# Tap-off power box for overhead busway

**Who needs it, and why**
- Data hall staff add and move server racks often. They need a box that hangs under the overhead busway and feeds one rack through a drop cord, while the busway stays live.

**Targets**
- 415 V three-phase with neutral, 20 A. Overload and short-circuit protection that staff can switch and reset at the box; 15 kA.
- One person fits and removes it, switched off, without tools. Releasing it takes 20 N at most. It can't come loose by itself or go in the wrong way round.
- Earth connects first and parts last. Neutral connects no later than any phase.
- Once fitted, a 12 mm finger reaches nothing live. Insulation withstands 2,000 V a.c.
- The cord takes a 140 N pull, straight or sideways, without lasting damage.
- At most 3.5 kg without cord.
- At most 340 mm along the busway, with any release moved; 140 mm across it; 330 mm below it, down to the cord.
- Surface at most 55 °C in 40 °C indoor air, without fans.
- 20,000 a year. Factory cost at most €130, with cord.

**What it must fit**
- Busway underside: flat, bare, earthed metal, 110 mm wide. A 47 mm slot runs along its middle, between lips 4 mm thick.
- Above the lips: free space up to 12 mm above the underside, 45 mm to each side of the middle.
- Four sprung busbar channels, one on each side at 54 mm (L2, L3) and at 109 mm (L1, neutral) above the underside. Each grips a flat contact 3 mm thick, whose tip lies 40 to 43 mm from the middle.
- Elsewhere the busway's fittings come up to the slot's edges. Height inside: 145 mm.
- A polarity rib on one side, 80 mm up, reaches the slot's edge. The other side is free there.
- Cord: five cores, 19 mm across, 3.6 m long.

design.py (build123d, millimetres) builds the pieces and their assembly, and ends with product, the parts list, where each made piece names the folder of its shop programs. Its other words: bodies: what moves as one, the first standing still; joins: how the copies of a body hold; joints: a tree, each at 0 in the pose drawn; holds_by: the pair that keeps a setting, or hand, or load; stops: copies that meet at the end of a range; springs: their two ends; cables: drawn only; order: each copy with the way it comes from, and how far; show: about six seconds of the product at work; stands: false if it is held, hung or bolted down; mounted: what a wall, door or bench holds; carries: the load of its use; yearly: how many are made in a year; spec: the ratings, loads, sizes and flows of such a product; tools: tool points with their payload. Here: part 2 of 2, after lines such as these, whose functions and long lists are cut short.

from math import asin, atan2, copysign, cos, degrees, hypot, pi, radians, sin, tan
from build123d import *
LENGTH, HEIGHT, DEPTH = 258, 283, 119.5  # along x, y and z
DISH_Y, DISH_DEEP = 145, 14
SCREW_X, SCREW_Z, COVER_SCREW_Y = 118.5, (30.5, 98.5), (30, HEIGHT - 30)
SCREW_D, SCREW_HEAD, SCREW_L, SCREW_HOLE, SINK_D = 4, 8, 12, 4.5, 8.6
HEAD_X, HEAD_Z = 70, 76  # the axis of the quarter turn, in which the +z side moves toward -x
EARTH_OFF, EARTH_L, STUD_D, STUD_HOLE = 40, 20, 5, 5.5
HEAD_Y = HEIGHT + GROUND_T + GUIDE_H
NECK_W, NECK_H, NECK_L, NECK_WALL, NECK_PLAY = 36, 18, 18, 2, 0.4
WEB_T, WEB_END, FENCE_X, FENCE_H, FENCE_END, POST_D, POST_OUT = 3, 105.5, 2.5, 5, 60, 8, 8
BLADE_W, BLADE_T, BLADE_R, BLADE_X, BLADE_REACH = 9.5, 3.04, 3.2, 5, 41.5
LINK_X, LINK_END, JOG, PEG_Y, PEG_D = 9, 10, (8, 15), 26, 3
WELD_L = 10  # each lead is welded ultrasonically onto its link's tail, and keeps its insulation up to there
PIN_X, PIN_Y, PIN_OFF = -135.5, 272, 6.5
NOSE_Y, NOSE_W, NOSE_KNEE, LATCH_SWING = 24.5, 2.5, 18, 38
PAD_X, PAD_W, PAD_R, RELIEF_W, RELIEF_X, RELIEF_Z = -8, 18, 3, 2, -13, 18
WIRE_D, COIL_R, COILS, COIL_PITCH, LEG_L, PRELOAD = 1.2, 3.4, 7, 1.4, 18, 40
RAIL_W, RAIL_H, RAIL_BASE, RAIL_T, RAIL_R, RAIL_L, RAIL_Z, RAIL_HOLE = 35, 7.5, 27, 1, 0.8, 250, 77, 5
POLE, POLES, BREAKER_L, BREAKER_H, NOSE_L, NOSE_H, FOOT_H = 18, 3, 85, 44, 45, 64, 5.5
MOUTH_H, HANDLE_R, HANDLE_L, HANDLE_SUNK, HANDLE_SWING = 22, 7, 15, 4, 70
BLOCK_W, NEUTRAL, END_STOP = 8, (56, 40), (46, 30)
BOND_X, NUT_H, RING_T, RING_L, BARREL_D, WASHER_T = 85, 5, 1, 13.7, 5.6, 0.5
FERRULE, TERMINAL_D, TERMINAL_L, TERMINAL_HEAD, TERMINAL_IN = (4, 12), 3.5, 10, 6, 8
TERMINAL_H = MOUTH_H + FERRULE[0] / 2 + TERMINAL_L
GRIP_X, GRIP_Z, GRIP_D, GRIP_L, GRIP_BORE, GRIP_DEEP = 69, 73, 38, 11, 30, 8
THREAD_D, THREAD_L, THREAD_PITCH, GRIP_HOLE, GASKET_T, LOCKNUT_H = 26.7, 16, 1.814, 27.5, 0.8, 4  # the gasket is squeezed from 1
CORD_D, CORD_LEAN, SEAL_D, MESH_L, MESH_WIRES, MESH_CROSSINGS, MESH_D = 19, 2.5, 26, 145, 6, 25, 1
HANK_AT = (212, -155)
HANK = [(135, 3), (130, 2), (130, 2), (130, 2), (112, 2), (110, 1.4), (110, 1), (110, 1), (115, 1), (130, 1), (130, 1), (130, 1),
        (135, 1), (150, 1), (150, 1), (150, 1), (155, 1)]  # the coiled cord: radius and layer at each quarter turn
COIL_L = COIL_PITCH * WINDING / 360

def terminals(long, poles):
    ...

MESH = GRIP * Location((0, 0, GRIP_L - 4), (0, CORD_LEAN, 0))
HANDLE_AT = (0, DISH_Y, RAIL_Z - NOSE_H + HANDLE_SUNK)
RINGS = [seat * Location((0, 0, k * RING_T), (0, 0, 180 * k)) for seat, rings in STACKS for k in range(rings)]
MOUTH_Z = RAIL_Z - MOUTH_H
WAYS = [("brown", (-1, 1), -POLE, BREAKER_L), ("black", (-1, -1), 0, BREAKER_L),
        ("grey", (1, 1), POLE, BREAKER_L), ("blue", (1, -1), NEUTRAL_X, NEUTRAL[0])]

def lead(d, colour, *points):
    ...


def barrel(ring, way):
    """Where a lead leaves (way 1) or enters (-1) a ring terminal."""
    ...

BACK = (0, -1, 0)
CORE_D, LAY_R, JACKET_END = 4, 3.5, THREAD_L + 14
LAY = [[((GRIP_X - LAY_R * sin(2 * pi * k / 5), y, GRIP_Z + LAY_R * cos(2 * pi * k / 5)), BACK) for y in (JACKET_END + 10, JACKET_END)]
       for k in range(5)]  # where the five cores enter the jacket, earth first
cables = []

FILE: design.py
for (colour, (u, w), x, long), core in zip(WAYS, LAY[1:]):  # a lead welded to each link, and a core of the cord
    link = [((HEAD_X + u * LINK_X, HEAD_Y + y, HEAD_Z + w * z), BACK)
            for y, z in ((LINK_END + WELD_L / 2, WEB_T / 2 + BLADE_T + 1), (0, NECK_H / 4), (-2 * NECK_L, NECK_H / 4))]
    cables.append(lead(CORE_D, colour + " plastic", *link,
                       ((x, DISH_Y + long / 2 + 6, MOUTH_Z), BACK), ((x, DISH_Y + long / 2 - TERMINAL_IN, MOUTH_Z), BACK)))
    cables.append(lead(CORE_D, colour + " rubber", ((x, DISH_Y - long / 2 + TERMINAL_IN, MOUTH_Z), BACK),
                       ((x, DISH_Y - long / 2 - 6, MOUTH_Z), BACK), *core))

cables += [
    lead(CORE_D, "green rubber", barrel(RINGS[1], 1), ((0, HEIGHT - 35, RAIL_Z + 10), (1, -1, 1)),
         ((GRIP_X - 20, DISH_Y, RAIL_Z + 18), BACK), *LAY[0]),  # earth core
    lead(CORE_D, "green plastic", barrel(RINGS[0], 1), ((BOND_X - 20, HEIGHT - 65, SCREW_Z[0] + 10), BACK),
         ((BOND_X - 28, DISH_Y + 15, RAIL_Z - 15), BACK), barrel(RINGS[2], -1)),  # bonds the rail
    lead(CORE_D, "green plastic", barrel(RINGS[3], 1), ((SCREW_X - 5, DISH_Y + 40, MOUTH_Z), (0, 1, 0)), ((SCREW_X - 18, HEIGHT - 25, SCREW_Z[0]), (-1, 0, 0)),
         barrel(RINGS[4], -1)),  # bonds the cover, and is long enough to lay it aside
    lead(CORD_D, "black rubber", ((GRIP_X, JACKET_END, GRIP_Z), BACK),
         *[((MESH * Pos(0, 0, z)).position, MESH.z_axis.direction) for z in (0, MESH_L + CORD_D)],
         *[((HANK_AT[0] + r * cos(k * pi / 2), HANK_AT[1] + r * sin(k * pi / 2), layer * CORD_D - CORD_D / 2), (-sin(k * pi / 2), cos(k * pi / 2), 0))
           for k, (r, layer) in enumerate(HANK, 3)]),
]


def copies(name, *numbers):
    return [f"{name}-{n}" for n in numbers]


def put(names, way, travel):
    return {"put": [names] if isinstance(names, str) else names, "from": way, "travel": travel}


def thread(male, d, pitch, start, end, places=((0, 0),)):
    return [{"male": male, "d": d, "pitch": pitch, "from": [x, y, start], "to": [x, y, end]} for x, y in places]


def terminal_threads(long, poles):
    return thread(False, TERMINAL_D, 0.6, 1 - TERMINAL_H, -MOUTH_H - 1, terminals(long, poles))


X, Y, Z, MX, MY, MZ = [1, 0, 0], [0, 1, 0], [0, 0, 1], [-1, 0, 0], [0, -1, 0], [0, 0, -1]
SILVER, HEAD_PLASTIC = "#9a9da0 paint", {"material": "PBT-GF30 V0", "finish": "#55575a plastic"}
MCB = "miniature circuit breaker, 3 poles, common trip, 415 V 20 A curve C, 15 kA, for TH35 rail"
MESH_GRIP = "strain relief cord grip with wire mesh, 3/4 NPT, cord 17 to 20 mm"

product = {
    "name": "Busway tap-off unit 415 V 20 A with drop cord",
    "yearly": 20000,
    "pieces": {
        "Shell": {"folder": "shell", "material": "aluminium 6063-T6", "finish": SILVER},
        "Cover": {"folder": "cover", "material": "aluminium 6063-T6", "finish": SILVER},
        "Right cap": {"folder": "right_cap", "material": "aluminium A380", "finish": SILVER},
        "Left cap": {"folder": "left_cap", "material": "aluminium A380", "finish": SILVER},
        "Upper head half": {"folder": "upper_head_half", **HEAD_PLASTIC},
        "Lower head half": {"folder": "lower_head_half", **HEAD_PLASTIC},
        "Centre post": {"folder": "centre_post", **HEAD_PLASTIC},
        "Long blade": {"folder": "long_blade", "material": "copper", "finish": "silver"},  # both blades are C110, half hard
        "Short blade": {"folder": "short_blade", "material": "copper", "finish": "silver"},
        "Guide plate": {"folder": "guide_plate", "material": "aluminium A380", "finish": "nickel"},
        "Ground plate": {"folder": "ground_plate", "material": "phosphor bronze", "finish": "tin"},  # C510, spring temper
        "Latch": {"folder": "latch", "material": "steel C45", "finish": "zinc steel"},
        "Latch spring": {"folder": "latch_spring", "material": "stainless spring steel 301", "finish": "stainless steel"},
        "Latch pin": {"folder": "latch_pin", "material": "cold-heading steel C10C", "finish": "zinc steel"},
        "Rail": {"folder": "rail", "material": "galvanised steel DX51D", "finish": "zinc steel"},
        "Barrier": {"folder": "barrier", "material": "PC V0", "finish": "black plastic"},
        "Case screw": {"bought": "countersunk screw JIS B 1111 M4x12, head 8, cross recess", "material": "steel", "finish": "zinc steel", "grams": 1.3,
                       "threads": thread(True, SCREW_D, 0.7, -2.3, -SCREW_L)},
        "Rail screw": {"bought": "ISO7045 M4x8"},
        "Toothed washer": {"bought": "toothed lock washer DIN 6798 A, M4", "material": "spring steel", "finish": "zinc steel", "grams": 0.1},
        "Guide screw, thread lock": {"bought": "ISO4762 M5x14"},
        "Base screw": {"bought": "TAPPING 3.5x16"},
        "Tip screw": {"bought": "TAPPING 2.9x13"},
        "Pin clip": {"bought": "DIN6799 4"},
        "Earth screw": {"bought": "low-head screw M5x20, cross recess", "material": "steel", "finish": "zinc steel", "grams": 3.3,
                        "threads": thread(True, STUD_D, 0.8, 0, -EARTH_L)},
        "Earth stud": {"bought": "STUD M5x12"},
        "Earth nut": {"bought": "serrated flange nut M5, class 8, zinc plated, DIN 6923", "material": "steel, class 8", "finish": "zinc steel",
                      "grams": 2.1, "threads": thread(False, STUD_D, 0.8, 0, NUT_H)},
        "Earth ring terminal": {"bought": "bare crimp ring terminal M5, 4-6 mm2", "material": "copper, tinned", "finish": "tin", "grams": 1.4},
        "Breaker": {"bought": MCB, "material": "PA6 V0", "finish": "light grey plastic", "grams": 365,
                    "threads": terminal_threads(BREAKER_L, POLES)},
        "Breaker handle": {"bought": MCB, "material": "PA6 V0", "finish": "black plastic", "grams": 7},
        "Neutral terminal": {"bought": "feed-through terminal block 6 mm2, 800 V 41 A, for TH35 rail", "material": "PA6 V0", "finish": "blue plastic", "grams": 13,
                             "threads": terminal_threads(NEUTRAL[0], 1)},
        "Terminal screw": {"bought": "terminal screw M3.5x10, cross recess, comes with its terminal", "material": "steel", "finish": "zinc steel",
                           "grams": 1, "threads": thread(True, TERMINAL_D, 0.6, 0, -TERMINAL_L)},
        "Ferrule": {"bought": "wire end ferrule 6 mm2 x 12, DIN 46228-1", "material": "copper, tinned", "finish": "tin", "grams": 0.3},
        "End stop": {"bought": "end stop clip for TH35 rail", "material": "PA6 V0", "finish": "grey plastic", "grams": 9},
        "Grip body": {"bought": MESH_GRIP, "material": "aluminium", "finish": "aluminium", "grams": 26,
                      "threads": thread(True, THREAD_D, THREAD_PITCH, 0, -THREAD_L)},
        "Grip seal": {"bought": MESH_GRIP, "material": "rubber CR", "finish": "black rubber", "grams": 2},
        "Grip mesh": {"bought": MESH_GRIP, "material": "galvanised steel", "finish": "zinc steel", "grams": 18},
        "Grip gasket": {"bought": "flat gasket for 3/4 NPT", "material": "PVC", "finish": "black plastic", "grams": 0.6},
        "Grip locknut": {"bought": "conduit locknut 3/4 NPT", "material": "steel", "finish": "zinc steel", "grams": 13,
                         "threads": thread(False, THREAD_D, THREAD_PITCH, 0, LOCKNUT_H)},
        "Grip bushing": {"bought": "insulating conduit bushing 3/4 NPT", "material": "PA6 V0", "finish": "blue plastic", "grams": 3,
                         "threads": thread(False, THREAD_D, THREAD_PITCH, 0, 9)},
        "Rating label": {"bought": "adhesive polyester label 130 x 82", "material": "PET", "finish": "#d4d7de plastic", "grams": 2},
        "Serial label": {"bought": "adhesive polyester label 57 x 12", "material": "PET", "finish": "#d4d7de plastic", "grams": 0.15},
    },
    "bodies": {"case": [], "latch": ["Latch-1"], "handle": ["Breaker handle-1"]},
    "joins": [["Barrier-1", "Cover-1", "glue"], ["Earth stud-1", "Rail-1", "press"],
              ["Rating label-1", "Shell-1", "glue"], ["Serial label-1", "Shell-1", "glue"],
              ["Grip mesh-1", "Grip body-1", "crimp"],  # the grip is bought with its mesh anchored in the collar
              ["End stop-1", "Rail-1", "clamp"], ["End stop-2", "Rail-1", "clamp"]],
    "joints": [
        {"name": "latch", "type": "hinge", "on": "case", "moves": "latch", "at": [PIN_X, PIN_Y, HEAD_Z], "axis": Z, "range": [0, LATCH_SWING]},
        {"name": "breaker", "type": "hinge", "on": "case", "moves": "handle", "at": HANDLE_AT, "axis": X, "range": [0, HANDLE_SWING],
         "holds_by": ["Breaker handle-1", "Breaker-1"]},  # off at 0; the toggle spring inside holds it at either end
    ],
    "stops": [{"joint": "latch", "at": at, "between": ["Latch-1", "Left cap-1"]} for at in (0, LATCH_SWING)],
    "springs": [{"copy": "Latch spring-1", "from": ["case", [PIN_X + PIN_OFF - WIRE_D / 2, PIN_Y - LEG_L + 1, HEAD_Z - COIL_L / 2]],
                 "to": ["latch", [PIN_X + PAD_X + WIRE_D / 2, PIN_Y - LEG_L + 1, HEAD_Z + COIL_L / 2]]}],
    "cables": cables,
    "order": [
        {"group": "head", "steps": [
            {"put": ["Lower head half-1"]}, put(["Long blade-2", "Short blade-2"], Z, 60), put("Centre post-1", Z, 30),
            put(["Long blade-1", "Short blade-1"], Z, 30), put("Upper head half-1", Z, 50), put(copies("Tip screw", 1, 2), MZ, 40),
            put("Guide plate-1", MY, 25), put(copies("Base screw", 1, 2, 3, 4), MY, 30)]},
        {"group": "grip", "steps": [{"put": ["Grip body-1", "Grip seal-1", "Grip mesh-1"]}, put("Grip gasket-1", Y, 25)]},
        {"group": "left end", "steps": [
            {"put": ["Left cap-1"]}, put("Latch spring-1", MX, 30), put("Latch-1", MX, 40), put("Latch pin-1", Z, 60), put("Pin clip-1", MX, 15)]},
        {"group": "rail", "steps": [
            {"put": ["Rail-1"]}, put("Earth stud-1", Z, 20), put("End stop-2", MX, 200), put("Neutral terminal-1", MX, 180),
            put(["Breaker-1", "Breaker handle-1"], MX, 160), put("End stop-1", MX, 110)]},
        {"group": "cover", "steps": [
            {"put": ["Cover-1"]}, put("Earth screw-2", MZ, 25), put("Barrier-1", Z, 20),
            put("Earth nut-2", Z, 25), put("Earth ring terminal-5", Z, 25), put("Earth nut-5", Z, 25)]},
        {"put": ["Shell-1"]}, put("Ground plate-1", Y, 20), put("Earth screw-1", Y, 25), put("Earth nut-1", MY, 25),
        put("@head", Y, 30), put(copies("Guide screw, thread lock", 1, 2), MY, 20),
        put("@grip", MY, 25), put("Grip locknut-1", Y, 25), put("Grip bushing-1", Y, 25),
        put("Right cap-1", X, 25), put("@left end", MX, 25),
        put(copies("Case screw", 1, 2, 3, 4), MY, 15), put(copies("Case screw", 5, 6, 7, 8), Y, 15),
        put("@rail", MZ, 100), put(copies("Toothed washer", 1, 2), MZ, 90), put(copies("Rail screw", 1, 2), MZ, 90),  # these bond the caps to the rail
        put("Earth ring terminal-1", MY, 25), put("Earth ring terminal-2", MY, 25), put("Earth nut-3", MY, 25),
        put(copies("Ferrule", 1, 2, 3, 4), Y, 20), put(copies("Ferrule", 5, 6, 7, 8), MY, 20),
        put(copies("Terminal screw", *range(1, 9)), MZ, 25),  # they come captive in their terminals, and are only tightened here
        put("Earth ring terminal-3", MZ, 25), put("Earth ring terminal-4", MZ, 25), put("Earth nut-4", MZ, 25),
        put("@cover", MZ, 40), put(copies("Case screw", 9, 10, 11, 12), MZ, 15), put(["Rating label-1", "Serial label-1"], Z, 30),
    ],

    "show": [{"move": {"latch": LATCH_SWING}, "seconds": 1.5}, {"move": {"latch": 0}, "seconds": 1},
             {"move": {"breaker": HANDLE_SWING}, "seconds": 1.5}, {"move": {"breaker": 0}, "seconds": 1},
             {"move": {"latch": LATCH_SWING}, "seconds": 1}],
    "stands": False,
    "mounted": ["Guide plate-1"],  # by its hooks; under a pull sideways the caps also lean on the busway
    "carries": [{"on": ["Grip body-1"], "newtons": 156, "way": way} for way in (MY, X, Z)],
    "spec": {
        "volts": 415, "watts": 9, "ip": 20, "grams": 3100,  # the watts are the loss, of 14.4 kW passed through; the grams leave out the cord
        "amps": {name: 20 for name in copies("Long blade", 1, 2) + copies("Short blade", 1, 2)},
        # Two hands hold the case, and turn it back a quarter turn before the pull
        "swap": {"pull": MY, "grip": "Shell-1", "release": "latch", "tools": False},
    },
}
